Subject: Powered cable puller for conduit work

Hello,

Our electricians draw heavy feeder cable through rigid conduit by rope. Today they bolt a winch to the floor, which many building owners now forbid. We want an electric cable puller on wheels that needs no anchor in floor or wall. We would take 600 a year, at a build cost of about $5,500 each.

It must pull 25 kN continuously on our 22 mm rope, over runs of up to 100 m. We need at least 1.5 m/min at full pull and 4 m/min with the rope slack. Power comes from an ordinary 120 V, 20 A site outlet. The operator starts and stops it by foot. When the foot comes off, the loaded rope must stay where it is.

It has to work on 2, 2-1/2 and 3-1/2 inch rigid conduit, with bores of 53, 63 and 91 mm. The mouths may be floor stubs half a metre high, in walls, or overhead up to 2.5 m, facing down.

One person wheels it through doorways 1.0 m wide and 2.1 m high, so please stay under 225 kg. Raising it to the conduit should take one person no more than 150 N of hand force. The drive must come off without tools, because it goes to our depot for service.

Sites are dusty and reach 35 °C.

Regards,
Purchasing, electrical contracting

The designer's answer:

**Where 25 kN goes when nothing is bolted down**

A 200 kg machine with a friction coefficient of 0.5 resists about 1 kN before it slides, so its weight cannot hold the pull. The only thing that can is the conduit itself. The machine therefore carries a boom that presses on the conduit's mouth with the force the rope pulls out of it. The loop closes inside the boom, and the carriage carries only weight.

I rate the machine at 28.9 kN, which leaves margin over 25 kN.

**Capstan or drum**

A drum stores the rope, but 100 m of 22 mm rope on a drum 300 mm wide lies in nine layers. The last runs at 3.6 times the radius of the first, so the pull falls by the same factor. A capstan has one radius at any length of run.

Its barrel is 114 mm, and the rope's centre runs at 68 mm. Five turns at a friction of 0.15 multiply the tail force by e^(0.15 x 31.4) = 111, so the operator holds 260 N at the rating. A sixth turn fits and brings this to about 100 N. An iron ramp behind the capstan pushes each arriving turn 24 mm aside, more than the rope is thick.

**Gearing from a 20 A outlet**

The capstan needs 28.9 kN x 68.1 mm = 1,968 Nm. The outlet suits a 1.1 kW permanent-magnet motor rated at 5.7 Nm. With a ratio of 200 and 91 % in the gears, even 25 kN would ask 9.4 Nm of it. Three planetary stages of 10, 8.5 and 5.09 give 433, and the rating then asks 5.0 Nm. A worm gearbox that loses half the power would leave 1.3 m/min at 25 kN, which is too slow.

The stages share one ring gear of 90 teeth. Suns and planets are 16MnCr5, hobbed, case-hardened and ground. The first two planets turn on one-way bearings, so a stretched rope cannot drive the capstan back. Either alone would hold 20 Nm, against a rating of 50 Nm.

The pedal drops out a contactor that opens both mains poles. A phase-angle relay sets the speed.

**A boom that folds through a door**

A one-piece boom that reaches a mouth at 2.5 m is too tall for the door, and it cannot turn down onto a floor stub. Mine has two tubes, 914 and 1,219 mm long, with an elbow and a nose. Folded, it stands about 1.91 m high.

Each joint locks with a 19 mm pin in one of 13 holes, 12° apart. The rope runs 101 mm from the joint's axis and the pin sits at 135 mm, so the pin carries 28.9 x 101/135 = 21.6 kN. In double shear that is 38 MPa.

The tubes are 3 inch conduit, a stock size. The rope runs up to 79 mm off the tube's axis. Bending and thrust give 101 MPa in the plain tube and about 150 MPa at the ring of latch holes, against a yield of 235 MPa. That leaves out the notch: a hole's edge can see three times the plain tube's stress and yield locally, so the tube's fatigue life is still to be worked out.

For overhead work the elbow's outer fork turns over on the lower tube, and the boom bends the other way. An idler under the mount's shelf then leads the rope to the ramp.

**Sheaves under nearly twice the pull**

At the tightest fold a sheave takes 1.96 x 28.9 = 57 kN. Two graphite-plugged bronze bushes, 25 x 40 mm each, see 28 MPa. The 25 mm shaft can reach about 570 MPa in bending, so it is 42CrMo4, quenched and tempered to 900 MPa, with a yield of about 650 MPa; S355 would yield. The sheaves are sand-cast A356 with five ribs, which need draft and machining stock on the hub.

**Raising it by hand**

Stretched and lowered, the boom weighs on its pivot with roughly 0.8 kNm, an estimate. A bare lever at 150 N would be over 5 m long. A ratchet needs a pawl that someone must release under load.

I use a hardened worm on a fixed bronze sector, cut as part of an 83-tooth wheel. Its lead angle of 3.7° lets friction hold the boom anywhere. The mesh carries about 6.3 kN, and the 280 mm crank then needs 6.3 kN x 23.5 mm x tan 9.8° / 280 mm = 91 N. The full 60° takes 14 turns.

**What 600 a year and $5,500 allow**

Stamping and forging dies do not pay at this volume. The carriage is sawn rectangular tube, MIG welded. Forks, head plates and mounting plates are laser-cut S355, which asks for flat shapes and room for the torch. The cut edges of the deck and the sheet pieces would cut hands and hold paint poorly, so they are brushed round before bending, welding and coating. Both joints use the same forks, sheave, shaft and pins, so each design is made at least twice per machine. Sockets are bored from tube to 90.2 mm to accept painted conduit.

Motor, wheels, braked castors, bearings, one-way bearings, detent pins, spring plungers, switchgear and pedal are bought.

**Three conduits, one nose**

Each adapter is a stub for the nose's socket, a 20 mm plate that bears on the conduit's mouth, and a sleeve that slips inside. The sleeves measure 50.8, 60.3 and 88.9 mm. They sit to one side of the stub, near the rope's line. The adapters travel on pegs along the carriage.

**Order of assembly**

1. Deburr the deck, plates and sheet pieces. Weld and bore the carriage, mount, forks and adapters, then coat them.
2. Fit wheels, castors and racks.
3. Hang the mount on its pivot and bolt in the worm.
4. Build the gearbox from the output end, then add motor, capstan and control box.
5. Hang the drive on its two pins and secure them with clips.
6. Add elbow, tubes and nose.
7. Test the earth and proof-load the machine.

**Check against the brief**

- No anchor: met; the boom returns the pull to the conduit.
- 25 kN continuous: the motor needs 4.3 Nm of its 5.7. The structure is to be tested by proof load. That says nothing of life, so the fatigue strength of the gear teeth and the boom's tubes has to be calculated, and a long run at 25 kN in 35 °C air must show that the motor doesn't overheat.
- Slack rope: met, 5,000 rpm / 433 x 0.428 m = 4.9 m/min.
- Full pull: about 1.7 m/min estimated at 25 kN and low speed, to be tested.
- 120 V, 20 A: about 18 A estimated at 25 kN and low speed, to be tested. High speed is for light pulls, because the motor's full 27 A would trip the breaker.
- 22 mm rope, 100 m: met; the capstan stores none.
- Foot control: met.
- Rope held on release: missed if the rope's tail is let go, because that frees the load. The one-way bearings are rated for 2.5 times the load, but the tail must stay held or be tied off on the cleat; to be tested. The arm needs a rope cam that grips the tail by itself, and that the operator can hold open to ease the rope off. It must hold at least the 260 N that five turns leave; its shape, spring and place on the arm are to be worked out.
- Conduit sizes: met, with 2 to 3 mm of play.
- Mouth heights: missed at some heights. The boom's reach spans floor stubs at 0.5 m and overhead mouths at 2.5 m, but with holes 12° apart the nose can stand a few degrees out of line with the mouth. The largest sleeve takes only 1.1°, so the nose joint must also lock at any angle between its holes, as firmly as the pin does at 21.6 kN, and then be tested. Mouths in walls need the same lock; their heights must be asked of the buyer and the reach checked against them.
- Doorway: met, about 0.86 m wide with a castor swung out and 1.91 m high as drawn. The elbow drive and drive cradle must also stay within 1.0 x 2.1 m.
- Mass: 200 kg before the elbow drive, nose lock, rope cam and drive cradle are added. They have 25 kg between them; to be weighed.
- Hand force: 91 N estimated at the crank, to be tested with the elbow drive and nose lock aboard. Swinging the elbow open takes about 300 N, so that step misses the target and a helper walks the nose out. The elbow needs a cranked, self-locking worm drive, which also keeps the forearm from dropping when its pin is drawn. It must have more play than the pin, which alone can take the rope's 28.9 kN x 101 mm = 2.9 kNm; ratio, weight and cost are to be worked out.
- Drive off without tools: missed as a safe job. Its two clipped pins need no tools, but it weighs about 55 kg and takes two people. That is over 27 kg each, and the castors stop a lift table short of it. A cradle on their brackets must therefore take its weight before the pins are drawn, then slide it back onto a wheeled table; the cradle's height, slide and fit under the drive are to be worked out.
- 35 °C: the heat sink should run 42 K warmer, at 77 °C, under the 90 °C cut-out; to be tested. A lip seal keeps dust out of the gearbox. The fan-cooled motor and the control box aren't shown to withstand it, so their enclosures must be specified for site dust before release.
- $5,500: not costed. Stock tube, laser-cut plate and repeated joints serve it, but parts and labour, with the four missing devices, have yet to be priced.

Other trade-offs remain. Forks latch on their tubes only every 45°. The motor's pinion relies on two planets sharing its load.

The model that follows has no rope cam, nose lock, elbow drive or drive cradle yet, and all four hold up its release.

design.py (build123d, millimetres) builds the pieces and their assembly, and ends with product, the parts list, where each made piece names the folder of its shop programs. Its other words: bodies: what moves as one, the first standing still; joins: how the copies of a body hold; joints: a tree, each at 0 in the pose drawn; stops: copies that meet at the end of a range; couples: gears, screws, belts and cables; rolls: how it runs on the floor; cables: drawn only; order: each copy with the way it comes from, and how far; show: about six seconds of the product at work; along: threaded on before the wire is fixed; planet: wheels on a carrier; in_place: wound, tied or threaded where it sits; yearly: how many are made in a year; spec: the ratings, loads, sizes and flows of such a product. Part 1 of 4:

FILE: design.py
"""Wheeled capstan cable puller with a jointed boom."""
from math import acos, asin, atan2, cos, degrees, hypot, pi, radians, sin, sqrt, tan

from build123d import *


PLATE, HEAVY = 6, 10  # plate thicknesses
SHAFT_D, SHAFT_PLAY, SHAFT_HOLE = 25, 0.08, 25.5
PIN_D, PIN_HOLE, END_PLAY = 19, 19.8, 0.8
ROLL_D, ROLL_L = 6, 40  # spring pins as fitted; free, they are 0.5 larger
CLIP_D, CLIP_HOLE = 3.5, 4
BUSH_D, BUSH_RIM, BUSH_FLANGE, BUSH_L, SHORT_BUSH_L = 32, 38, 4, 40, 20  # ISO 4379 form F, s6 in H7 seats
PRESS, BEARING_PRESS = 0.04, 0.02  # interference under bushes and seal, and under bearings and dowels

# Carriage
BAR_W, BAR_H, BAR_WALL, LEG_WALL = 25.4, 50.8, 2, 3  # 1 x 2 inch tube
FRAME_TOP, REAR_X, FRONT_X = 200, 85, 735
MID_Y, LEG_Y = -35, 96.3  # centre plane of the boom mount, and the legs to each side of it
RAIL_Y = (-255, MID_Y - LEG_Y, MID_Y + LEG_Y, 145)
REAR_L, FRONT_L = 580, RAIL_Y[3] - RAIL_Y[0] + BAR_W
UPRIGHT_L, UPRIGHT_LEAN = 430, 4
BRACE_X, BRACE_L, BRACE_LEAN = 755, 762, -52
DECK_X, DECK_L, DECK_W, DECK_T = 412, 596, 400, 2
MESH_L, MESH_W, STRAND = 50, 25, 4
AXLE_X, AXLE_Y, AXLE_L, AXLE_D, AXLE_BORE = 855, -20, 504, 32, 20
WHEEL_D, WHEEL_W, RIM_D = 305, 66, 196
STUB_IN, STUB_OUT, RING_GROOVE, RING_W, RING_T, WASHER_T = 60, 74, 18, 1.5, 1.2, 3
CASTOR_X, CASTOR_Y, CASTOR_TRAIL, CASTOR_D, CASTOR_RIM, CASTOR_W = -135, 240, 46, 200, 150, 50
CASTOR_H, CASTOR_PLATE, CASTOR_BOLTS = 235, (100, 85, 5), (80, 60)
BRACKET_W, BRACKET_H, BRACKET_T, BRACKET_R, BRACKET_SLOPE = 102, 24, 4, 4, 18
BRACKET_TOP = CASTOR_H + BRACKET_T
RACK_W, RACK_SLOPE = 50, 8
SPACER_D, SPACER_L = 12, 25  # keeps a bolt from crushing the tube
UPPER_RACK, UPPER_PEGS = 342, (67, 191)  # place along the upright, pegs along the rack
LOWER_RACK, LOWER_PEGS = 177, (54, 177, 317, 459)
PEG_L, PEG_HOLE = 78, 69
STUB_L, STUB_WALL, SLEEVE_WALL, SLEEVE_GAP, ADAPTER_W, ADAPTER_T = 46, 10, 3, 70, 112, 20
# Sleeves slip into rigid conduit of 3-1/2, 2-1/2 and 2 inch: diameter, length, offset, foot radius.
ADAPTERS = {"Large": (88.9, 108, 100, 52), "Medium": (60.3, 88, 90, 43), "Small": (50.8, 88, 75, 38)}

# Boom mount, about its pivot, z along the boom
PIVOT_X, PIVOT_Z, BOOM_LEAN, LIFT = 102, 716, 15, 60
MOUNT_Y, BOSS_D = 65, 38
INSIDE_Y = MOUNT_Y - HEAVY
SHELF_Z, SHELF_T, SHELF_W, SHELF_END = 25, 8, 104, 165
BOOM_X, BOOM_Y = -54, 112
MOUNT_SOCKET_L, SET_SCREW_Z, GUSSET_H = 137, 124, 102
STOP_D, STOP_HEAD, STOP_R, STOP_ANGLE = 16, 24, 52, -15
IDLER_AT, IDLER_D, IDLER_ROOT, IDLER_L, IDLER_HUB = (-40, -40), 100, 78, 84, 22
WEB_T, WEB_R = 4, 5
WEB_LINE = ((-108, 22), (-104, -16), (-63, -84), (-98, -148), (-92, -185))
HANDLE_AT, HANDLE_L, HANDLE_W, HANDLE_D, HANDLE_WALLS, HANDLE_BAR = (-129, -173), 290, 290, 25, (3, 2), 38
HANDLE_SLEEVE = (18, 2.5)  # is clamped between the sides, and the hub turns on it

# Lift: the hardened worm rides on the mount and climbs round a fixed bronze sector; greased, at a lead angle of 3.7 degrees it locks itself
WORM_M, WORM_D, WORM_PLAY, SECTOR_TEETH, SECTOR_T = 3, 47, 0.3, 83, 25
LEAD_ANGLE = degrees(asin(WORM_M / WORM_D))
WORM_LEAD = pi * WORM_M / cos(radians(LEAD_ANGLE))
SECTOR_R = SECTOR_TEETH * WORM_LEAD / (2 * pi)
WORM_OFF, WORM_TILT, WORM_Y = SECTOR_R + WORM_D / 2, 27, -96.5
MESH_ANGLE = 270 - WORM_TILT - BOOM_LEAN
SECTOR_BOLTS = [(-75, 12), (-72, -24), (-54, -54), (-62, 44)]
WORM_THREAD, WORM_CHAMFER, JOURNAL_D, JOURNAL_PLAY, COLLAR_D = (-36, 34), 5, 16, 0.1, 30
WORM_BUSH_D, WORM_BUSH_RIM, WORM_BUSH_FLANGE, WORM_BUSH_PRESS = 20, 24, 2, 0.03
THRUST_SIZE = (17, 30, 9)  # bearing 51103 takes the boom's weight
BLOCK_Z, BLOCK_T, BLOCK_W, BLOCK_BOLTS = (42, -86), 20, 49, 34
BLOCK_HOLE = 8.2  # close on the bolts, which set the depth of the mesh
BLOCK_H = 2 * (-WORM_Y - MOUNT_Y)
GUARD_R, GUARD_T, GUARD_ARC, RIM_W, COVER_T = 150, 3, (123, 197), 18, 3
CRANK_Z, CRANK_R, CRANK_POSE, CRANK_W, CRANK_SQUARE, CRANK_BEND_R = 103, 280, -50, 25, 12, 10
CRANK_KNEES, CRANK_RISE = (25, 165), 34
GRIP_D, GRIP_L = 30, 100

# Boom and its two joints, each about its sheave
TUBE_D, TUBE_WALL, BACK_TUBE_L, FORE_TUBE_L = 88.9, 5.5, 914, 1219  # 3 inch rigid conduit
SOCKET_D, SOCKET_BORE, SOCKET_L = 101.6, 90.2, 130  # bored to take the largest conduit of ANSI C80.1, painted
SOCKET_WALL = (SOCKET_D - SOCKET_BORE) / 2
PLUNGER_Z, PLUNGER_D, PLUNGER_PIN, PLUNGER_HOLE, PLUNGER_STROKE = 104, 16, 10, 11, 8
TUBE_INDEX = 8  # holes round a tube for each plunger
BRIDGE_T, BRIDGE_W, FORK_WEB_L = 8, 94, 94
OUTER, INNER = (-27, 76.5, 126), (22, 69.5, 176)  # socket's offset, half gap, depth of the tube's seat
INDEX_R, INDEX_RIM, INDEX_FIRST, INDEX_STEP, INDEX_COUNT = 135, 151, 88, 12, 13
ELBOW_HOLE, NOSE_HOLE, LOCK_ANGLE, LOCK_L = 11, 12, -78.5, 178
SHEAVE_D, SHEAVE_ROOT, SHEAVE_W, SHEAVE_LIP, SHEAVE_HUB, SHEAVE_RIBS = 230, 180, 124, 8, 130, 5
SHEAVE_SHAFT_L = 196

# Power unit, about the capstan's axis, z toward the motor
UNIT_AT, UNIT_PINS, UNIT_PIN_Z = (-70, -338), ((-63, 114), (63, 114)), (-88, 100)
UNIT_PLATE_Z, UNIT_PLATE_W, UNIT_PLATE_Y = 66, 190, (-107, 138)
CASE_D, CASE_BOSS, CASE_BOLT_R, CASE_BOLT_START = 168, 128, 77, 78
RING_Z, CASE_PIN_DEPTH = (-48, 60), 25
REGISTER_D, REGISTER_L, REGISTER_PLAY = 140, 3, 0.04  # centres the ring on both housings
MODULE, PRESSURE, RING_TEETH, RING_TIP, GEAR_PLAY = 1.5, 25, 90, 0.9, 0.1
# Each stage: teeth of sun and planet, planets, their width, their underside, carrier's thickness
STAGES = ((10, 40, 2, 14, 42, 10), (12, 39, 3, 16, 11.5, 12), (22, 34, 4, 32, -37, 20))
GAP, CARRIER_D, CARRIER_PLATE_T = 0.5, 114, 3
DOWEL_D, DOWEL_L, DOWEL_OVER = 20, (28, 32, 55), 0.014  # m6
PLANET_BORE, NEEDLE_L = (47, 26, 26), 16  # bearings CSK 20 and HK 2016
CENTRE_D, CENTRE_L, CENTRE_HOLE_L, SUN_BORE = 8, 90, 18, 8.1
BALL_SIZE, BALL_Z = (60, 95, 18), -80  # bearing 6012
NEEDLE_SIZE, NEEDLE_Z, NEEDLE_PRESS = (55, 68, 25), -140, 0.03  # bearing NK 55/25
RACE_SIZE, SEAL_SIZE, SEAL_Z = (45, 55, 40), (55, 68, 8), -151  # needles and seal run on one inner ring
CARRIER_THRUST, HUB_THRUST, END_FLOAT = (32, 54, 1.5), (62, 90, 2), 0.3  # thrust washers
NECK_D, NOSE_D = 104, 92
HUB_D, HUB_Z, KEY_SIZE, KEY_DEPTH, KEY_Z = 44, (-256, -155), (12, 12, 90), 6, -206  # two square keys
CAPSTAN_D, CAPSTAN_BORE, CAPSTAN_FLARE, CAPSTAN_Z = 114, 96, 152, (-276, -98)
RAMP_D, RAMP_H, RAMP_RISE, RAMP_LEAD = 172, 25, 24, 38  # its face is a helix
RAMP_PLAY, RAMP_PIN_L, RAMP_PIN_OUT = 1.5, 60, 12
MOTOR_D, MOTOR_Z, TAIL_Z, MOTOR_END, SPIGOT_D, TIE_R = 124, 118, 364, 414, 70, 45
MOTOR_SHAFT_D, PINION_HUB, PINION_NECK, PINION_BORE_L, PINION_PIN_Z = 14, (26, 76, 112), 10.5, 32, 100
RING_TAP, TIE_TAP, END_TAP = (22, 27), (16, 20), (36, 45)  # depths of thread and hole
ARM_AT, ARM_W, ARM_WALL, ARM_Z, ARM_PIN_Z = (-72, -80), 25.4, 3, (-248, 90), (-82.5, 79.5)
ARM_STOW_Z = -134  # the pin's hole when the arm is pushed in
CLEAT_D, CLEAT_L, CLEAT_Z = 10, 80, -150
TAIL_SHEAVE_Z, TAIL_SHEAVE_D, TAIL_SHEAVE_ROOT, TAIL_SHEAVE_L, TAIL_SHEAVE_HUB = -230, 56, 26, 47, 36.5

# Control box, x along the motor, z out of its display
BOX_X, BOX_L, BOX_W, BOX_H = -84, 286, 126, 86
LID_T, CHASSIS_T, BOX_R, LIP_H, END_LIP_H = 1.5, 2, 2, 20, 32
BOX_BOLTS = ((-40, 22), (40, 22))
END_SCREWS, LID_SCREWS = ((-38, 12), (38, 12), (0, 24)), (40, 246)
PANEL_AT, PANEL_SIZE, PANEL_T = (100, 6), (172, 48), 0.5
LAMPS = [(88 + 9.5 * k, 17) for k in range(10)] + [(71, 17), (71, -6)]
BOARD_AT, BOARD_SIZE, BOARD_T, BOARD_HOLES, STANDOFF_L = (122, 6), (132, 50), 1.6, (120, 38), 8
PIPE_D, PIPE_L = 3, 7  # light pipes, from the panel's face down to the lamps
# Plugs in a row along the board, no two alike, so that leads cannot be swapped: place, JST series, pins
BOARD_PLUGS = {"supply": (80, "XH", 2), "cut-outs": (89.5, "PH", 2), "contactor": (99, "PH", 3), "pedal": (110, "XH", 3),
               "sensor": (148, "PH", 4), "relay": (164, "XH", 4)}
PLUG_Y, PLUG_PITCH = -12, {"XH": 2.5, "PH": 2}
BREAKER_AT, CORD_GLAND, MOTOR_GLAND, PEDAL_GLAND = (100, 46), (169, 59), (-27, 64), (-35, 62)
EARTH_AT, LID_EARTH_AT, END_EARTH_AT, CLINCH_HOLE = ((235, 38), (258, 38)), (225, 45), (30, 52), 5.4
# Units on the floor of the box: place, size, distance between the screws
MODULES = {"Power supply": ((38, 0), (51, 62.5, 28), 39.1), "Relay": ((98, 0), (45, 58, 23), 47.6), "Cut-out": ((142, 0), (16, 16, 12), 24),
           "Rectifier": ((178, 0), (29, 29, 11), 0), "Current sensor": ((208, 30), (14, 26, 26), 36), "Contactor": ((240, -14), (35, 52, 31), 60)}
SINK_X, SINK_W, SINK_BASE, FIN_T, FIN_H, FIN_PITCH, FINS = (44, 200), 72, 6, 1.2, 13, 6, 12
BLOWER_X, BLOWER_W, BLOWER_H, BLOWER_EARS, GROMMET_AT, GROMMET_HOLE = 240, 75, 15, 32, (268, -47), 8
TAB_W, TAB_L, BAND_W, BAND_T = 16, 18, 12, 0.6  # a band holds the end of the box on the motor
PEDAL_AT, PEDAL_TURN, PLUG_AT = (-409, -128), 68, (-66, -262)

RISE = (Align.CENTER, Align.CENTER, Align.MIN)
HANG = (Align.CENTER, Align.CENTER, Align.MAX)
CUT = Mode.SUBTRACT


# Features that many pieces share

def polar(r, angle):
    return r * cos(radians(angle)), r * sin(radians(angle))


def outline(*corners, mode=Mode.ADD):
    """A polygon; a third number rounds that corner."""
    with BuildSketch() as shape:
        Polygon(*[c[:2] for c in corners], align=None)
        for x, y, r in (c for c in corners if len(c) == 3):
            fillet(shape.vertices().sort_by_distance((x, y, 0))[0], r)
    add(shape.sketch, mode=mode)


def holes(d, *places):
    with Locations(*places):
        Circle(d / 2, mode=CUT)


def spin(*corners, mode=Mode.ADD):
    """Revolves corners of (diameter, z) about z; a third number rounds that corner."""
    with BuildSketch(Plane.XZ) as half:
        outline(*[(c[0] / 2, *c[1:]) for c in corners])
    revolve(half.sketch, Axis.Z, mode=mode)


def rod(d, z0, z1, at=(0, 0), mode=Mode.ADD):
    with Locations((*at, min(z0, z1))):
        Cylinder(d / 2, abs(z1 - z0), align=RISE, mode=mode)


def drilled(d, top, bottom, at=(0, 0)):
    """A blind hole along z that ends in the drill's point."""
    rod(d, top, bottom, at, CUT)
    with Locations(Location((*at, bottom), (180 * (bottom < top), 0, 0))):
        Cone(d / 2, 0, 0.3 * d, align=RISE, mode=CUT)


def centre_hole(z, way):
    with Locations(Location((0, 0, z), (180 * (way < 0), 0, 0))):
        Cone(2, 0, 3.5, align=RISE, mode=CUT)


def tapped_hole(d, core, z, way, depths, at=(0, 0)):
    rod(d, z, z + way * depths[0], at, CUT)
    drilled(core, z, z + way * depths[1], at)


def cross_holes(d, *heights, length=120):
    with Locations(*[(0, 0, z) for z in heights]):
        Cylinder(d / 2, length, rotation=(90, 0, 0), mode=CUT)


def index_holes(z):
    with Locations((0, 0, z)), PolarLocations(TUBE_D / 2, TUBE_INDEX):
        Cylinder(PLUNGER_HOLE / 2, 4 * TUBE_WALL, rotation=(0, 90, 0), mode=CUT)


def hexagon(flats, z0, z1, mode=Mode.ADD):
    with BuildSketch(Plane.XY.offset(z0)) as shape:
        RegularPolygon(flats / 2, 6, major_radius=False)
    extrude(shape.sketch, z1 - z0, mode=mode)


def strip(line, t, r, width):
    """A bent strip: its middle line in x and z, and its inside radius."""
    with BuildSketch(Plane.XZ) as section:
        with BuildLine():
            FilletPolyline(*line, radius=r + t / 2)
        trace(line_width=t)
    extrude(section.sketch, width / 2, both=True)


def channel(width, height, t, r):
    """The section of a bent U, its back on y = 0."""
    outline((-width / 2, height), (-width / 2, 0, r + t), (width / 2, 0, r + t), (width / 2, height),
            (width / 2 - t, height), (width / 2 - t, t, r), (t - width / 2, t, r), (t - width / 2, height))


def gear(teeth, module=MODULE, pressure=PRESSURE, play=GEAR_PLAY, tip=1, root=1.25):
    """The face of an involute gear, with a tooth on +x."""
    pitch = module * teeth / 2
    base, low, high = pitch * cos(radians(pressure)), pitch - root * module, pitch + tip * module

    def flank(r, k, side):
        roll = acos(min(1, base / r))
        half = (pi * module / 2 - play) / (2 * pitch) + tan(radians(pressure)) - radians(pressure) - tan(roll) + roll
        return polar(r, 360 * k / teeth + side * degrees(half))

    start, arc, edges = max(base, low), Edge.make_three_point_arc, []
    for k in range(teeth):
        for side in (-1, 1):
            edges.append(arc(*[flank(r, k, side) for r in (start, (start + high) / 2, high)]))
            if low < start:
                edges.append(Edge.make_line(flank(low, k, side), flank(start, k, side)))
        edges.append(arc(flank(high, k, -1), polar(high, 360 * k / teeth), flank(high, k, 1)))
        edges.append(arc(flank(low, k, 1), polar(low, 360 * (k + 0.5) / teeth), flank(low, k + 1, -1)))
    face = Face(Wire(edges))
    return face if face.normal_at().Z > 0 else -face


def make_tube(d, wall, length):
    with BuildPart() as p:
        rod(d, 0, length)
        rod(d - 2 * wall, 0, length, mode=CUT)
    return p.part


def make_bar(length, wall=BAR_WALL, lean=0, bolts=()):
    """Frame tube; one that leans is mitred to stand flat."""
    with BuildPart() as p:
        with BuildSketch(Plane.XY.offset(-BAR_H)):
            RectangleRounded(BAR_H, BAR_W, wall + 1)
            RectangleRounded(BAR_H - 2 * wall, BAR_W - 2 * wall, 1, mode=CUT)
        extrude(amount=length + BAR_H)
        split(bisect_by=Plane.XY.rotated((0, -lean, 0)))
        if bolts:
            cross_holes(9, *bolts)
            with Locations((0, BAR_W / 2, 0)):
                cross_holes(SPACER_D + 0.2, *bolts, length=BAR_W)
    return p.part


def make_shaft(d, length, *pins):
    """A bar with chamfered ends, centred on z = 0; pins: diameter and place of each cross hole."""
    with BuildPart() as p:
        Cylinder(d / 2, length)
        chamfer(p.edges().filter_by(GeomType.CIRCLE), 1)
        for hole, z in pins:
            cross_holes(hole, z)
    return p.part


# Carriage

def rack_span(height):
    """Where a rack that starts so far up the upright meets the brace: along the rack, along the brace."""
    z, x = polar(height, UPRIGHT_LEAN)
    dx, slope, lean = BRACE_X - REAR_X - x, radians(RACK_SLOPE), radians(-BRACE_LEAN)
    return (dx * cos(lean) - z * sin(lean)) / cos(lean + slope), (z * cos(slope) - dx * sin(slope)) / cos(lean + slope)


RACKS = (UPPER_RACK, LOWER_RACK)
BRACE_BOLTS = [round(rack_span(height)[1], 1) for height in RACKS]
PEG_CLIP_Z = PEG_HOLE - (PEG_L - PLATE) / 2
STUB_HOLE_Z = STUB_L + PLUNGER_Z - SOCKET_L
RING_Z0 = WHEEL_W + 1 + WASHER_T


def make_rail():
    return make_bar(FRONT_X - REAR_X)


def make_rear_tube():
    return make_bar(REAR_L)


def make_front_tube():
    return make_bar(FRONT_L)


def make_upright():
    return make_bar(UPRIGHT_L, LEG_WALL, UPRIGHT_LEAN, RACKS)


def make_brace():
    return make_bar(BRACE_L, LEG_WALL, BRACE_LEAN, BRACE_BOLTS)


def make_axle_plate():
    back, top = FRONT_X + BAR_W - AXLE_X, FRAME_TOP - WHEEL_D / 2
    with BuildPart() as p:
        with BuildSketch():
            outline((back, top), (back, top - BAR_H), (-20, -26, 20), (26, -26, 24), (26, 20, 24), (-58, top))
            holes(AXLE_D + 0.4, (0, 0))
        extrude(amount=HEAVY)
    return p.part


def make_axle():
    return make_tube(AXLE_D, (AXLE_D - AXLE_BORE) / 2, AXLE_L)


def stub_blank():
    with BuildPart() as p:
        spin((0, -STUB_IN), (AXLE_BORE - 2.2, -STUB_IN), (AXLE_BORE - 0.2, 1 - STUB_IN), (AXLE_BORE - 0.2, -3),
             (PIN_D, -3), (PIN_D, STUB_OUT - 1), (PIN_D - 2, STUB_OUT), (0, STUB_OUT))
    return p.part


def make_stub_axle():
    with BuildPart() as p:
        add(stub_blank())
        centre_hole(STUB_OUT, -1)
        spin((RING_GROOVE, RING_Z0), (PIN_D, RING_Z0), (PIN_D, RING_Z0 + RING_W), (RING_GROOVE, RING_Z0 + RING_W), mode=CUT)
    return p.part


def mesh_cells():
    """Rows of diamonds: y, x of the first one, count."""
    columns, rows = int(DECK_L / MESH_L), int(2 * DECK_W / MESH_W) - 3
    return [((row - (rows - 1) / 2) * MESH_W / 2, -(columns - 1 - row % 2) * MESH_L / 2, columns - row % 2) for row in range(rows)]


def diamond():
    size = 1 - STRAND * hypot(MESH_L, MESH_W) / (MESH_L * MESH_W)
    return [(size * MESH_L / 2, 0), (0, size * MESH_W / 2), (-size * MESH_L / 2, 0), (0, -size * MESH_W / 2)]


def make_deck():  # the mesh is cut, not expanded
    with BuildPart() as p:
        with BuildSketch():
            Rectangle(DECK_L, DECK_W)
            with Locations(*[(x + k * MESH_L, y) for y, x, count in mesh_cells() for k in range(count)]):
                Polygon(*diamond(), align=None, mode=CUT)
        extrude(amount=DECK_T)
    return p.part


def make_castor_bracket():
    """A channel that slopes down to the rear tube; its flanges run on as gussets. The origin is on top, over the swivel."""
    back, knee, front, edge = -58, 76, REAR_X - BAR_W - CASTOR_X, BRACKET_T + BRACKET_R
    drop = (front - knee - 8) * tan(radians(BRACKET_SLOPE))
    with BuildPart() as p:
        with BuildSketch(Plane((back, 0, 0), x_dir=(0, -1, 0), z_dir=(1, 0, 0))):
            channel(BRACKET_W, BRACKET_H, BRACKET_T, BRACKET_R)
        extrude(amount=knee - back)
        with BuildSketch(Plane.XZ.offset(BRACKET_W / 2 - BRACKET_T), Plane.XZ.offset(-BRACKET_W / 2)):
            with BuildLine():
                Polyline((knee, -BRACKET_H), (knee, -edge), (knee + 24, -edge), (front, -drop - 2), (front, -135), (front - 11, -135))
                ThreePointArc((front - 11, -135), (142, -72), (knee, -BRACKET_H))
            make_face()
        extrude(amount=BRACKET_T)
        strip([(knee - 10, -BRACKET_T / 2), (knee + 8, -BRACKET_T / 2), (front - 0.7, -BRACKET_T / 2 - drop)],
              BRACKET_T, BRACKET_R, BRACKET_W - 2 * edge)
        with GridLocations(*CASTOR_BOLTS, 2, 2):
            Hole(5.5, BRACKET_T)
    return p.part


def make_rack(height, pegs):
    span = round(rack_span(height)[0], 1)
    with BuildPart() as p:
        with BuildSketch():
            outline((-RACK_W / 2, -RACK_W / 2, 24), (span + 38, -RACK_W / 2, 6), (span + 2, RACK_W / 2, 15), (-RACK_W / 2, RACK_W / 2, 24))
            holes(9, (0, 0), (span, 0))
            holes(PIN_D + 0.4, *[(x, 0) for x in pegs])
        extrude(amount=PLATE)
    return p.part

def make_upper_rack():
    return make_rack(UPPER_RACK, UPPER_PEGS)


def make_lower_rack():
    return make_rack(LOWER_RACK, LOWER_PEGS)


def make_peg():
    return make_shaft(PIN_D, PEG_L + PLATE, (CLIP_HOLE, PEG_CLIP_Z))


def make_adapter_stub():
    with BuildPart() as p:
        add(make_tube(TUBE_D, STUB_WALL, STUB_L))
        with Locations((0, -TUBE_D / 2, 0)):  # the nose's plunger latches only with the sleeve on the rope's side
            cross_holes(PLUNGER_HOLE, STUB_HOLE_Z, length=30)
    return p.part

def make_adapter_plate(size):
    d, _, offset, foot = ADAPTERS[size]
    half = ADAPTER_W / 2
    with BuildPart() as p:
        with BuildSketch():
            outline((foot, -offset), (half, 12, 10), (20, 54, 10), (-20, 54, 10), (-half, 12, 10), (-foot, -offset))
            with Locations((0, -offset)):
                Circle(foot)
            holes(PIN_HOLE, (0, 0))
            holes(d - 2 * SLEEVE_WALL, (0, -offset))
        extrude(amount=ADAPTER_T)
    return p.part


def make_large_sleeve():
    """Rolled, and open along one side."""
    d, length = ADAPTERS["Large"][:2]
    with BuildPart() as p:
        with BuildSketch(Plane.XZ):
            with Locations((d / 2, 0)):
                Rectangle(SLEEVE_WALL, length, align=(Align.MAX, Align.MIN))
        revolve(axis=Axis.Z, revolution_arc=360 - SLEEVE_GAP)
    return p.part


def make_sleeve(size):
    return make_tube(ADAPTERS[size][0], SLEEVE_WALL, ADAPTERS[size][1])


def make_head_plate():  # the head of the stop screw runs in its slot
    with BuildPart() as p:
        with BuildSketch():
            outline((-24, 0), polar(24, 8), (62, -2, 10), (145, -85, 10), (112, -130, 10), (-24, -150, 10), (-34, -56, 20), (-24, -32))
            Circle(24)
            holes(BUSH_D, (0, 0))
            ends = [polar(STOP_R, STOP_ANGLE - BOOM_LEAN - k * LIFT / 2) for k in range(3)]
            SlotArc(Edge.make_three_point_arc(*ends), STOP_HEAD + 0.8, mode=CUT)
        extrude(amount=HEAVY)
    return p.part


def make_gear_plate():
    with BuildPart() as p:
        with BuildSketch():
            with BuildLine():
                ThreePointArc(polar(92, 125), polar(92, 190), polar(92, 255))
                Polyline(polar(92, 255), (5, -120), (20, -120), (24, -104), (78, -96), (95, -68), (28, 16), polar(92, 125))
            make_face()
            holes(BUSH_D, (0, 0))
            holes(11, *SECTOR_BOLTS)
        extrude(amount=HEAVY)
    return p.part


# Lift

SECTOR_TIP, SECTOR_ARC = SECTOR_R + WORM_M, (MESH_ANGLE - LIFT - 24, MESH_ANGLE + 20)


def sector_outline(tip=SECTOR_TIP):
    first, last = SECTOR_ARC
    with BuildSketch() as blank:
        with BuildLine():
            ThreePointArc(polar(tip, first), polar(tip, (first + last) / 2), polar(tip, last))
            ThreePointArc(polar(34, last + 35), polar(34, (first + last) / 2 + 180), polar(34, first - 35))
            Line(polar(tip, first), polar(34, first - 35))
            Line(polar(tip, last), polar(34, last + 35))
        make_face()
    return blank.sketch


def make_sector():
    # It is hobbed straight through, without a throat, and the worm beds into it as it is run in
    twist = degrees(SECTOR_T * tan(radians(LEAD_ANGLE)) / SECTOR_R)
    wheel = gear(SECTOR_TEETH, WORM_LEAD / pi, 20, WORM_PLAY, tip=1.05).rotate(Axis.Z, MESH_ANGLE - twist / 2)
    with BuildPart() as p:
        extrude(sector_outline(), SECTOR_T)
        add(Solid.extrude_linear_with_rotation(wheel, (0, 0, 0), (0, 0, SECTOR_T), twist), mode=Mode.INTERSECT)
        rod(BUSH_D, 0, SECTOR_T, mode=CUT)
        for at in SECTOR_BOLTS:
            rod(10, 0, SECTOR_T, at, CUT)
    return p.part


WORM_TIP, WORM_ROOT = WORM_D + 2 * WORM_M, WORM_D - 2.5 * WORM_M
GROOVE_W = round(WORM_LEAD / 2 - 2.5 * WORM_M * tan(radians(20)), 1)
GROOVE_Z = WORM_LEAD * CRANK_POSE / 360  # the groove crosses +x here
SQUARE_L, WORM_END = HEAVY - 1, CRANK_Z + HEAVY + 16
THRUST_Z, THRUST_RACE = BLOCK_Z[1] + BLOCK_T, (THRUST_SIZE[2] - 0.1) / 2
COLLARS_Z = (THRUST_Z + THRUST_SIZE[2], BLOCK_Z[0] - WORM_BUSH_FLANGE - 0.4)
WORM_JOURNAL, THRUST_SEAT = JOURNAL_D - JOURNAL_PLAY, THRUST_SIZE[0] + 0.01


def worm_blank(stock=0):
    (low, high), (start, end), d, seat = COLLARS_Z, WORM_THREAD, WORM_JOURNAL + stock, THRUST_SEAT + stock
    with BuildPart() as p:
        spin((0, BLOCK_Z[1]), (d - 2, BLOCK_Z[1]), (d, BLOCK_Z[1] + 1), (d, THRUST_Z + 3), (seat, THRUST_Z + 4), (seat, low), (COLLAR_D, low),
             (COLLAR_D, start, 1), (WORM_ROOT - 1.5, start), (WORM_TIP, start + WORM_CHAMFER), (WORM_TIP, end - WORM_CHAMFER),
             (WORM_ROOT - 1.5, end), (COLLAR_D, end, 1), (COLLAR_D, high), (d, high),
             (d, CRANK_Z + SQUARE_L), (10, CRANK_Z + SQUARE_L), (10, WORM_END - 1), (8, WORM_END), (0, WORM_END))
    return p.part


def make_worm():
    depth = (WORM_TIP - WORM_ROOT) / 2 + 1
    wide = GROOVE_W / 2 + depth * tan(radians(20))
    with BuildSketch(Plane.XZ) as groove:
        outline((WORM_ROOT / 2, -GROOVE_W / 2), (WORM_ROOT / 2 + depth, -wide), (WORM_ROOT / 2 + depth, wide), (WORM_ROOT / 2, GROOVE_W / 2))
    turn = sweep(groove.sketch, Helix(WORM_LEAD, WORM_LEAD, WORM_D / 2), is_frenet=True)
    with BuildPart() as p:
        add(worm_blank())
        centre_hole(BLOCK_Z[1], 1)
        centre_hole(WORM_END, -1)
        for k in range(-5, 5):
            add(Pos(0, 0, GROOVE_Z + (k + 0.25) * WORM_LEAD) * Rot(0, 0, 90) * turn, mode=CUT)
        with Locations((0, 0, CRANK_Z)), PolarLocations(CRANK_SQUARE / 2 + 2, 4):
            Box(4, JOURNAL_D, SQUARE_L, align=RISE, mode=CUT)
    return p.part


def block_blank():
    w, h = BLOCK_W / 2, BLOCK_H / 2
    with BuildPart() as p:
        with BuildSketch():
            outline((-w, -h), (w + 15, -h), (w + 15, 15 - h), (w, 15 - h, 6), (w, h), (-w, h))
        extrude(amount=BLOCK_T)
    return p.part


def make_worm_block():
    with BuildPart() as p:
        add(block_blank())
        rod(WORM_BUSH_D - WORM_BUSH_PRESS, 0, BLOCK_T, mode=CUT)
        with Locations((-BLOCK_BOLTS / 2, 0, 0), (BLOCK_BOLTS / 2, 0, 0)):
            cross_holes(BLOCK_HOLE, BLOCK_T / 2)
    return p.part


def by_worm(z, x):
    """A point of the mount's side, given along and across the worm."""
    c, s = polar(1, WORM_TILT)
    return -z * c + (x - WORM_OFF) * s, z * s + (x - WORM_OFF) * c


WORM_BOLTS = [by_worm(z + BLOCK_T / 2, side * BLOCK_BOLTS / 2) for z in BLOCK_Z for side in (-1, 1)]
COVER_CORNERS = [by_worm(BLOCK_Z[0] + BLOCK_T, BLOCK_W / 2 + 15), by_worm(BLOCK_Z[0] + BLOCK_T, -BLOCK_W / 2 - 2),
                 by_worm(BLOCK_Z[1] - 2, -BLOCK_W / 2 - 2), by_worm(BLOCK_Z[1] - 2, BLOCK_W / 2 + 15)]


def make_worm_cover():
    with BuildPart() as p:
        with BuildSketch():
            outline(*[(*corner, 3) for corner in COVER_CORNERS])
            holes(9, *WORM_BOLTS)
        extrude(amount=COVER_T)
    return p.part


def make_guard():
    top, low = (polar(GUARD_R, angle) for angle in GUARD_ARC)
    with BuildPart() as p:
        with BuildSketch():
            with BuildLine():
                ThreePointArc(top, polar(GUARD_R, sum(GUARD_ARC) / 2), low)
                Polyline(low, (-119, -71), *COVER_CORNERS, (57, -138), (50, -99), (103, -76), (126, -35), (-59, 104), top)
            make_face()
            holes(9, *WORM_BOLTS, (107, -46))
            holes(11, (0, 0))
        extrude(amount=GUARD_T)
    return p.part


def make_guard_rim():
    with BuildPart() as p:
        with BuildSketch(Plane.XZ):
            with Locations((GUARD_R, 0)):
                Rectangle(GUARD_T, RIM_W, align=(Align.MAX, Align.MIN))
        revolve(axis=Axis.Z, revolution_arc=GUARD_ARC[1] - GUARD_ARC[0])
    return p.part


CRANK_OFFSET, CRANK_HOLE = round((CRANK_KNEES[1] - CRANK_KNEES[0]) * tan(radians(CRANK_RISE))), CRANK_SQUARE + 0.2


def crank_blank():
    mid = HEAVY / 2
    with BuildPart() as p:
        strip([(-15, mid), (CRANK_KNEES[0], mid), (CRANK_KNEES[1], mid + CRANK_OFFSET), (CRANK_R + 14, mid + CRANK_OFFSET)],
              HEAVY, CRANK_BEND_R, CRANK_W)
        ends = p.edges().filter_by(Axis.Z).group_by(Axis.X)
        fillet(ends[0] + ends[-1], 8)
    return p.part


def make_crank():
    with BuildPart() as p:
        add(crank_blank())
        Box(CRANK_HOLE, CRANK_HOLE, HEAVY, align=RISE, mode=CUT)
        rod(10, CRANK_OFFSET, CRANK_OFFSET + HEAVY, (CRANK_R, 0), CUT)
    return p.part


# Boom mount

MOUNT_PINS = [(UNIT_AT[0] + x, UNIT_AT[1] + y) for x, y in UNIT_PINS]
GUSSET_X = BRIDGE_W / 2 - 2  # inner faces of the gussets, from the socket's axis
GUSSET_RUN = BOOM_Y + MOUNT_Y - sqrt((SOCKET_D / 2) ** 2 - GUSSET_X ** 2)
GUSSET_SLOPE = degrees(atan2(GUSSET_H - PLATE, GUSSET_RUN))
HEAD_Y = LEG_Y - BAR_W / 2 - HEAVY
BOSS_Y = (WORM_Y + SECTOR_T / 2 + BUSH_FLANGE + END_PLAY, HEAD_Y - BUSH_FLANGE - END_PLAY)
GUARD_Y = -MOUNT_Y - BLOCK_H
PIVOT_L, PIVOT_TAP = 218, (22, 28)  # depths of thread and hole
IDLER_Y = MOUNT_Y + END_PLAY + BUSH_FLANGE
IDLER_SHAFT_L = 136
IDLER_PIN = (SHELF_END - INSIDE_Y + ROLL_D) / 2 + END_PLAY
HANDLE_HUB_L = 2 * (INSIDE_Y - END_PLAY)


def make_mount_side():
    with BuildPart() as p:
        with BuildSketch():
            outline((-120, SHELF_Z), (-158, -250, 22), (25, -250, 22), (36, -150), (86, -14, 30), (46, SHELF_Z, 20))
            holes(BOSS_D + 0.4, (0, 0))
            holes(STOP_D + 0.5, polar(STOP_R, STOP_ANGLE))
            holes(SHAFT_HOLE, IDLER_AT)
            holes(PIN_HOLE, *MOUNT_PINS)
            holes(12.5, HANDLE_AT)
            holes(BLOCK_HOLE, *WORM_BOLTS)
        extrude(amount=HEAVY)
    return p.part


def make_mount_web():
    with BuildPart() as p:
        strip(WEB_LINE, WEB_T, WEB_R, 2 * INSIDE_Y)
    return p.part


def make_pivot_boss():
    return make_tube(BOSS_D, (BOSS_D - SHAFT_D) / 2, BOSS_Y[1] - BOSS_Y[0])


def make_shelf():
    with BuildPart() as p:
        with BuildSketch():
            with Locations((0, -MOUNT_Y)):
                Rectangle(SHELF_W, SHELF_END + MOUNT_Y, align=(Align.CENTER, Align.MIN))
        extrude(amount=SHELF_T)
    return p.part


def make_idler_ear():
    x, z = IDLER_AT
    with BuildPart() as p:
        with BuildSketch():
            outline((BOOM_X - SHELF_W / 2, SHELF_Z), (x - 16, z - 24, 18), (x + 16, z - 24, 18), (BOOM_X + SHELF_W / 2, SHELF_Z))
            holes(SHAFT_HOLE, IDLER_AT)
        extrude(amount=PLATE)
    return p.part


def make_mount_socket():
    with BuildPart() as p:
        add(make_tube(SOCKET_D, SOCKET_WALL, MOUNT_SOCKET_L))
        with Locations((0, -SOCKET_D / 2, 0)):
            cross_holes(10, SET_SCREW_Z, length=30)
    return p.part


def make_gusset():
    with BuildPart() as p:
        with BuildSketch():
            outline((0, 0), (GUSSET_RUN, 0), (GUSSET_RUN, GUSSET_H), (0, PLATE))
        extrude(amount=PLATE)
    return p.part


def make_gusset_cover():
    """Lies between the gussets, notched round the socket; its top face is z = 0."""
    slope = radians(GUSSET_SLOPE)
    centre = (BOOM_Y + MOUNT_Y - PLATE * sin(slope)) / cos(slope)
    notch = [(x, centre - sqrt((SOCKET_D / 2 + 0.2) ** 2 - x * x) / cos(slope)) for x in (-GUSSET_X, -36, -24, 0, 24, 36, GUSSET_X)]
    with BuildPart() as p:
        with BuildSketch():
            with BuildLine():
                Polyline(notch[0], (-GUSSET_X, 0), (GUSSET_X, 0), notch[-1])
                for k in (0, 2, 4):
                    ThreePointArc(*notch[k:k + 3])
            make_face()
        extrude(amount=-PLATE)
    return p.part


def make_pivot_shaft():  # is screwed to the guard
    with BuildPart() as p:
        with Locations((0, 0, -PIVOT_L / 2)):
            add(make_shaft(SHAFT_D - SHAFT_PLAY, PIVOT_L))
        tapped_hole(10, 8.5, 0, -1, PIVOT_TAP)
    return p.part


def make_idler_shaft():
    return make_shaft(SHAFT_D - SHAFT_PLAY, IDLER_SHAFT_L, (ROLL_D, -IDLER_PIN), (ROLL_D, IDLER_PIN))


def rope_groove(d, root, z0, z1):
    """Cuts a round groove between two flanges."""
    with BuildSketch(Plane.XZ) as groove:
        with BuildLine():
            ThreePointArc((d / 2, z0), (root / 2, (z0 + z1) / 2), (d / 2, z1))
            Line((d / 2, z0), (d / 2, z1))
        make_face()
    revolve(groove.sketch, Axis.Z, mode=CUT)


IDLER_GROOVE = (IDLER_HUB + 4, 2 * (BOOM_Y - IDLER_Y) - IDLER_HUB - 4)  # in line with the sheaves and the foot of the ramp
TAIL_GROOVE = (4, TAIL_SHEAVE_L - 4)


def make_idler(groove=True):
    """Keeps the rope off the shelf when the elbow is turned over."""
    with BuildPart() as p:
        spin((BUSH_D, 0), (42, 0), (42, IDLER_HUB), (IDLER_D, IDLER_HUB, 2), (IDLER_D, IDLER_L, 2), (BUSH_D, IDLER_L))
        if groove:
            rope_groove(IDLER_D, IDLER_ROOT, *IDLER_GROOVE)
    return p.part


def make_handle_hub():
    return make_tube(HANDLE_D, HANDLE_WALLS[0], HANDLE_HUB_L)


def make_handle_sleeve():
    return make_tube(*HANDLE_SLEEVE, 2 * INSIDE_Y)


def make_handle_grip():
    return make_tube(HANDLE_D, HANDLE_WALLS[1], HANDLE_W)


def make_handle_bar():
    with BuildPart() as p:
        with BuildSketch():
            with Locations((0, -HANDLE_L / 2)):
                RectangleRounded(HANDLE_BAR, HANDLE_L + 16, 3)
        extrude(amount=HEAVY)
    return p.part


# Boom

SHEAVE_PIN = OUTER[1] + PLATE + END_PLAY + ROLL_D / 2
FORK_WEB_X = BRIDGE_W / 2 - PLATE
FORK_WEB_Y = sqrt((SOCKET_D / 2) ** 2 - FORK_WEB_X ** 2)


def index_angle(k):
    return INDEX_FIRST - k * INDEX_STEP


def make_back_tube():
    with BuildPart() as p:
        add(make_tube(TUBE_D, TUBE_WALL, BACK_TUBE_L))
        cross_holes(12, SET_SCREW_Z)
        index_holes(BACK_TUBE_L - PLUNGER_Z)
    return p.part


def make_fore_tube():
    with BuildPart() as p:
        add(make_tube(TUBE_D, TUBE_WALL, FORE_TUBE_L))
        index_holes(PLUNGER_Z)
        index_holes(FORE_TUBE_L - PLUNGER_Z)
    return p.part


def make_socket():
    with BuildPart() as p:
        add(make_tube(SOCKET_D, SOCKET_WALL, SOCKET_L))
        cross_holes(8.5, SOCKET_L - PLUNGER_Z)
        with Locations((0, -SOCKET_D / 2, 0)):
            cross_holes(PLUNGER_D + 0.25, SOCKET_L - PLUNGER_Z, length=30)
    return p.part


def plunger_notch(x, top):
    with Locations((x, top - 60)):
        SlotOverall(120, 52, rotation=90, mode=CUT)


def make_outer_plate():
    x = OUTER[0]
    with BuildPart() as p:
        with BuildSketch() as s:
            with BuildLine():
                top, low = polar(INDEX_RIM, 97), polar(INDEX_RIM, -78)
                ThreePointArc(top, (INDEX_RIM, 0), low)
                Polyline(low, (x + 54, -238), (x - 54, -238), (x - 54, -120), (-22, 9), top)
            make_face()
            for corner, r in ((top, 14), (low, 14), ((-22, 9), 20)):
                fillet(s.vertices().sort_by_distance((*corner, 0))[0], r)
            plunger_notch(x, -200)
            holes(SHAFT_HOLE, (0, 0))
            holes(PIN_HOLE, *[polar(INDEX_R, index_angle(k)) for k in range(INDEX_COUNT)])
        extrude(amount=PLATE)
    return p.part


def make_inner_plate():
    x = INNER[0]
    with BuildPart() as p:
        with BuildSketch():
            outline((x - 48, 26, 25), (x - 48, -272), (x + 54, -272), (x + 54, -135, 20), (19, 26, 25))
            plunger_notch(x, -235)
            holes(SHAFT_HOLE, (0, 0))
            holes(PIN_HOLE, polar(INDEX_R, LOCK_ANGLE))
        extrude(amount=PLATE)
    return p.part


def make_bridge(fork):
    with BuildPart() as p:
        Box(BRIDGE_W, 2 * fork[1], BRIDGE_T, align=RISE)
    return p.part


def make_fork_web(fork):
    with BuildPart() as p:
        Box(FORK_WEB_L, fork[1] - FORK_WEB_Y, PLATE, align=(Align.MAX, Align.CENTER, Align.MIN))
    return p.part


def sheave_blank(groove=True, stock=0):
    """The ribbed casting, without its bore; stock is left on the hub's faces."""
    def pocket(z, hub, rim, rib):
        with BuildSketch(Plane.XY.offset(z)) as s:
            Circle(rim)
            Circle(hub, mode=CUT)
            apex = rib / 2 / sin(pi / SHEAVE_RIBS)
            outline((apex, 0), *[(apex + x, y) for x, y in (polar(200, -180 / SHEAVE_RIBS), polar(200, 180 / SHEAVE_RIBS))], mode=Mode.INTERSECT)
            fillet(s.vertices(), 5)
        return s.sketch.face()

    w, hub = SHEAVE_W / 2, SHEAVE_HUB / 2 + stock
    with BuildPart() as hollow:
        loft([pocket(5, 27, 75, 10), pocket(w, 24, 106, 6)], ruled=True)
        fillet(hollow.faces().sort_by(Axis.Z)[0].edges(), 3)
        with Locations((51, 0, 0)):
            Cone(12, 12.5, 6, align=RISE)
    with BuildPart() as p:
        spin((0, -hub), (46, -hub), (47, -w), (SHEAVE_D - 2, -w, 4), (SHEAVE_D + 2, 0), (SHEAVE_D - 2, w, 4), (47, w), (46, hub), (0, hub))
        if groove:
            rope_groove(SHEAVE_D + 3, SHEAVE_ROOT, SHEAVE_LIP - w - 1, w - SHEAVE_LIP + 1)
        with PolarLocations(0, SHEAVE_RIBS), Locations(Rot(0, 0, 0), Rot(180, 0, 0)):
            add(hollow.part, mode=CUT)
    return p.part


def make_sheave():
    with BuildPart() as p:
        add(sheave_blank())
        Cylinder(BUSH_D / 2, SHEAVE_HUB, mode=CUT)
    return p.part


def make_sheave_shaft():
    return make_shaft(SHAFT_D - SHAFT_PLAY, SHEAVE_SHAFT_L, (ROLL_D, -SHEAVE_PIN), (ROLL_D, SHEAVE_PIN))


# Power unit

UNIT_FACE = UNIT_PLATE_Z + HEAVY
CASE_BOLTS = [polar(CASE_BOLT_R, CASE_BOLT_START + 60 * k) for k in range(6)]
CASE_PINS = [polar(CASE_BOLT_R, CASE_BOLT_START + 30 + 120 * k) for k in range(3)]  # take the ring's torque and key the ramp
TIE_RODS = [(0, TIE_R), (0, -TIE_R)]
BOX_TAPS = [(BOX_X - z, y) for y, z in BOX_BOLTS]
UNIT_PIN_HOLES = (-UNIT_FACE - END_PLAY - CLIP_D / 2, UNIT_FACE + END_PLAY + ROLL_D / 2)
FLANGE_Z = STAGES[2][4] - GAP
SHAFT_END, NOSE_Z = HUB_Z[0] + 2, HUB_Z[1] + HUB_THRUST[2] + END_FLOAT
THRUST_RECESS = CARRIER_THRUST[2] + END_FLOAT - GAP

def unit_plate_outline(ear=False):
    w, (low, high) = UNIT_PLATE_W / 2, UNIT_PLATE_Y
    bulge = [(-w, 56, 8), (-w - 24, 56, 10), (-w - 24, -56, 10), (-w, -56, 8)] if ear else []
    outline((-w, low, 14), (w, low, 22), (w, high, 22), (-w, high, 22), *bulge)
    holes(CASE_BOSS + 0.4, (0, 0))
    holes(PIN_HOLE, *UNIT_PINS)
    holes(ROLL_D, *CASE_PINS)
    with Locations((0, 105)):
        SlotOverall(60, 38, mode=CUT)
    with Locations(ARM_AT):
        RectangleRounded(ARM_W + 0.8, ARM_W + 0.8, 3, mode=CUT)


def make_motor_plate():
    with BuildPart() as p:
        with BuildSketch():
            unit_plate_outline(ear=True)
            holes(6, *BOX_TAPS)
        extrude(amount=HEAVY)
        with Locations(*[(*at, HEAVY) for at in CASE_BOLTS]):
            CounterSinkHole(4.5, 9, counter_sink_angle=90)
    return p.part


def make_capstan_plate():
    with BuildPart() as p:
        with BuildSketch():
            unit_plate_outline()
        extrude(amount=HEAVY)
        with Locations(*[Location(at, (180, 0, 0)) for at in CASE_BOLTS]):
            CounterSinkHole(4.5, 9, counter_sink_angle=90)
    return p.part

def make_unit_pin():
    """Short on the capstan's side, where the rope passes."""
    with BuildPart() as p:
        rod(PIN_D, *UNIT_PIN_Z)
        chamfer(p.edges().filter_by(GeomType.CIRCLE), 1)
        for d, z in zip((CLIP_HOLE, ROLL_D), UNIT_PIN_HOLES):
            cross_holes(d, z)
    return p.part


def make_motor_mount():
    low, lip, recess = RING_Z[1], REGISTER_D - REGISTER_PLAY, CARRIER_THRUST[1] + 0.2
    with BuildPart() as p:
        spin((40, low + THRUST_RECESS), (recess, low + THRUST_RECESS), (recess, low), (CARRIER_D + 4, low), (CARRIER_D + 4, low - REGISTER_L),
             (lip, low - REGISTER_L), (lip, low), (CASE_D, low), (CASE_D, UNIT_PLATE_Z), (CASE_BOSS, UNIT_PLATE_Z), (CASE_BOSS, UNIT_FACE + 4),
             (MOTOR_D, UNIT_FACE + 6), (MOTOR_D, MOTOR_Z), (SPIGOT_D + 0.04, MOTOR_Z), (SPIGOT_D + 0.04, UNIT_FACE), (40, UNIT_FACE))
        for at in CASE_BOLTS:
            rod(8.5, low, UNIT_PLATE_Z, at, CUT)
        for at in CASE_PINS:
            rod(ROLL_D, low, UNIT_PLATE_Z, at, CUT)
        for at in TIE_RODS:
            tapped_hole(6, 5, MOTOR_Z, -1, TIE_TAP, at)
    return p.part


def ring_teeth():
    return gear(RING_TEETH, play=-GEAR_PLAY, tip=1.25, root=RING_TIP)


def ring_blank(bore, register=REGISTER_D):
    (low, high), depth = RING_Z, REGISTER_L + GAP
    with BuildPart() as p:
        spin((register, low), (CASE_D, low), (CASE_D, high), (register, high), (register, high - depth), (bore, high - depth),
             (bore, low + depth), (register, low + depth))
    return p.part


def make_ring_gear():
    with BuildPart() as p:
        add(ring_blank(CARRIER_D))
        for z, inward in zip(RING_Z, (1, -1)):
            for at in CASE_BOLTS:
                tapped_hole(8, 6.8, z, inward, RING_TAP, at)
            for at in CASE_PINS:
                drilled(ROLL_D, z, z + inward * CASE_PIN_DEPTH, at)
        extrude(Pos(0, 0, RING_Z[0]) * ring_teeth(), RING_Z[1] - RING_Z[0], mode=CUT)
    return p.part


def make_bearing_housing():
    top, floor, ball, needle = RING_Z[0], FLANGE_Z - STAGES[2][5] - 1, BALL_SIZE[1] - BEARING_PRESS, NEEDLE_SIZE[1] - NEEDLE_PRESS
    lip, seal, rib, seat = REGISTER_D - REGISTER_PLAY, SEAL_SIZE[1] - PRESS, SEAL_Z + SEAL_SIZE[2], NEEDLE_Z + NEEDLE_SIZE[2]
    with BuildPart() as p:
        spin((CARRIER_D + 4, top + REGISTER_L), (lip, top + REGISTER_L), (lip, top), (CASE_D, top), (CASE_D, -UNIT_PLATE_Z),
             (CASE_BOSS, -UNIT_PLATE_Z), (CASE_BOSS, -UNIT_FACE), (NECK_D, -UNIT_FACE, 1), (NECK_D, CAPSTAN_Z[1] + 1), (NOSE_D, CAPSTAN_Z[1] + 1, 1),
             (NOSE_D, NOSE_Z), (seal + 1, NOSE_Z), (seal, SEAL_Z), (seal, rib), (62, rib), (62, NEEDLE_Z), (needle, NEEDLE_Z), (needle, seat),
             (70, seat + 3), (70, BALL_Z - 2), (86, BALL_Z - 2), (86, BALL_Z), (ball, BALL_Z), (ball, floor - 2), (ball + 1, floor), (CARRIER_D + 4, floor))
        for at in CASE_BOLTS:
            rod(8.5, top, -UNIT_PLATE_Z, at, CUT)
        for at in CASE_PINS:
            rod(ROLL_D, top, -UNIT_PLATE_Z, at, CUT)
    return p.part


def planet_places(stage):
    """Each planet's centre, and the turn that meshes it with the ring."""
    sun, planet, count = STAGES[stage][:3]
    return [(polar(MODULE * (sun + planet) / 2, 360 * k / count), 360 * k / count * (1 - RING_TEETH / planet)) for k in range(count)]


def sun_turn(stage):
    sun, planet = STAGES[stage][:2]
    return 0 if planet % 2 else 180 / sun


def sun_length(stage):
    return STAGES[stage - 1][4] - GAP - STAGES[stage][4]


def pinion_blank():
    d, neck, top = PINION_HUB
    (teeth, _, _, width, low, _) = STAGES[0]
    with BuildPart() as p:
        spin((0, low), (MODULE * (teeth + 2), low), (MODULE * (teeth + 2), low + width), (PINION_NECK, low + width, 2),
             (PINION_NECK, neck, 2), (d, neck), (d, top), (0, top))
        drilled(MOTOR_SHAFT_D, top, top - PINION_BORE_L)
    return p.part


def make_pinion():
    (teeth, _, _, width, low, _) = STAGES[0]
    with BuildPart() as p:
        add(pinion_blank())
        with BuildSketch(Plane.XY.offset(low)):
            Circle(MODULE * teeth)
            add(gear(teeth), mode=CUT)
        extrude(amount=width + 2, mode=CUT)
        cross_holes(4, PINION_PIN_Z)
    return p.part


def make_gear(teeth, width, bore):
    with BuildPart() as p:
        extrude(gear(teeth), width)
        rod(bore, 0, width, mode=CUT)
    return p.part


def make_sun(stage):
    """Its upper end is a spline in the carrier before it."""
    return make_gear(STAGES[stage][0], sun_length(stage), SUN_BORE)


def make_planet(stage):
    return make_gear(STAGES[stage][1], STAGES[stage][3], PLANET_BORE[stage] - BEARING_PRESS)


def spline(stage):
    return gear(STAGES[stage][0], play=GEAR_PLAY - 0.06, tip=1.05, root=0.7).rotate(Axis.Z, sun_turn(stage))


def make_carrier(stage):
    with BuildPart() as p:
        with BuildSketch():
            Circle(CARRIER_D / 2)
            add(spline(stage + 1), mode=CUT)
            holes(DOWEL_D - BEARING_PRESS, *[at for at, _ in planet_places(stage)])
        extrude(amount=-STAGES[stage][5])
    return p.part


def make_carrier_plate(stage):
    with BuildPart() as p:
        with BuildSketch():
            Circle(CARRIER_D / 2)
            holes(MODULE * STAGES[stage][0] + 8, (0, 0))
            holes(DOWEL_D - BEARING_PRESS, *[at for at, _ in planet_places(stage)])
        extrude(amount=CARRIER_PLATE_T)
    return p.part


def make_centre_pin():  # the suns run on it
    return make_shaft(CENTRE_D, CENTRE_L)


# Diameter and ends of the seats of both bearings and of the capstan, all m5
OUTPUT_SEATS = ((BALL_SIZE[0] + BEARING_PRESS, BALL_Z, BALL_Z + BALL_SIZE[2]), (RACE_SIZE[0] + BEARING_PRESS, HUB_Z[1] + 2, HUB_Z[1] + RACE_SIZE[2]),
                (HUB_D + BEARING_PRESS, SHAFT_END, HUB_Z[1]))


def output_blank(stock=0):
    back, shoulder, (start, seat) = FLANGE_Z - STAGES[2][5], OUTPUT_SEATS[0][2], OUTPUT_SEATS[1][1:]
    ball, needle, hub = (d + stock for d, _, _ in OUTPUT_SEATS)
    with BuildPart() as p:
        spin((0, FLANGE_Z), (CARRIER_D, FLANGE_Z), (CARRIER_D, back), (68, back, 1), (68, shoulder), (ball, shoulder), (ball, BALL_Z),
             (59.5, BALL_Z - 1), (59.5, seat), (needle, seat), (needle, start), (hub, HUB_Z[1]),
             (hub, SHAFT_END + 1), (hub - 2, SHAFT_END), (0, SHAFT_END))
    return p.part


def make_output_shaft():  # its flange is the last carrier
    with BuildPart() as p:
        add(output_blank())
        for at, _ in planet_places(2):
            rod(DOWEL_D - BEARING_PRESS, FLANGE_Z, OUTPUT_SEATS[0][2], at, CUT)
        drilled(CENTRE_D - BEARING_PRESS, FLANGE_Z, FLANGE_Z - CENTRE_HOLE_L)
        tapped_hole(20, 17.5, SHAFT_END, 1, END_TAP)
        with BuildSketch(*[Plane((side * (HUB_D / 2 - KEY_DEPTH), 0, KEY_Z), x_dir=(0, 0, 1), z_dir=(side, 0, 0)) for side in (1, -1)]):
            SlotOverall(KEY_SIZE[2], KEY_SIZE[0])
        extrude(amount=KEY_SIZE[1], mode=CUT)
    return p.part


KEYWAY_TO = HUB_D / 2 - KEY_DEPTH + KEY_SIZE[1] + 0.3


def capstan_blank():
    end, back = CAPSTAN_Z
    with BuildPart() as p:
        spin((CAPSTAN_BORE, back), (CAPSTAN_D, back, 1), (CAPSTAN_D, end + 18, 24), (CAPSTAN_FLARE, end + 7, 2), (CAPSTAN_FLARE, end, 3), (132, end),
             (CAPSTAN_BORE, end + 12, 8), (CAPSTAN_BORE, HUB_Z[0], 3), (HUB_D, HUB_Z[0]), (HUB_D, HUB_Z[1]), (CAPSTAN_BORE, HUB_Z[1], 2))
    return p.part
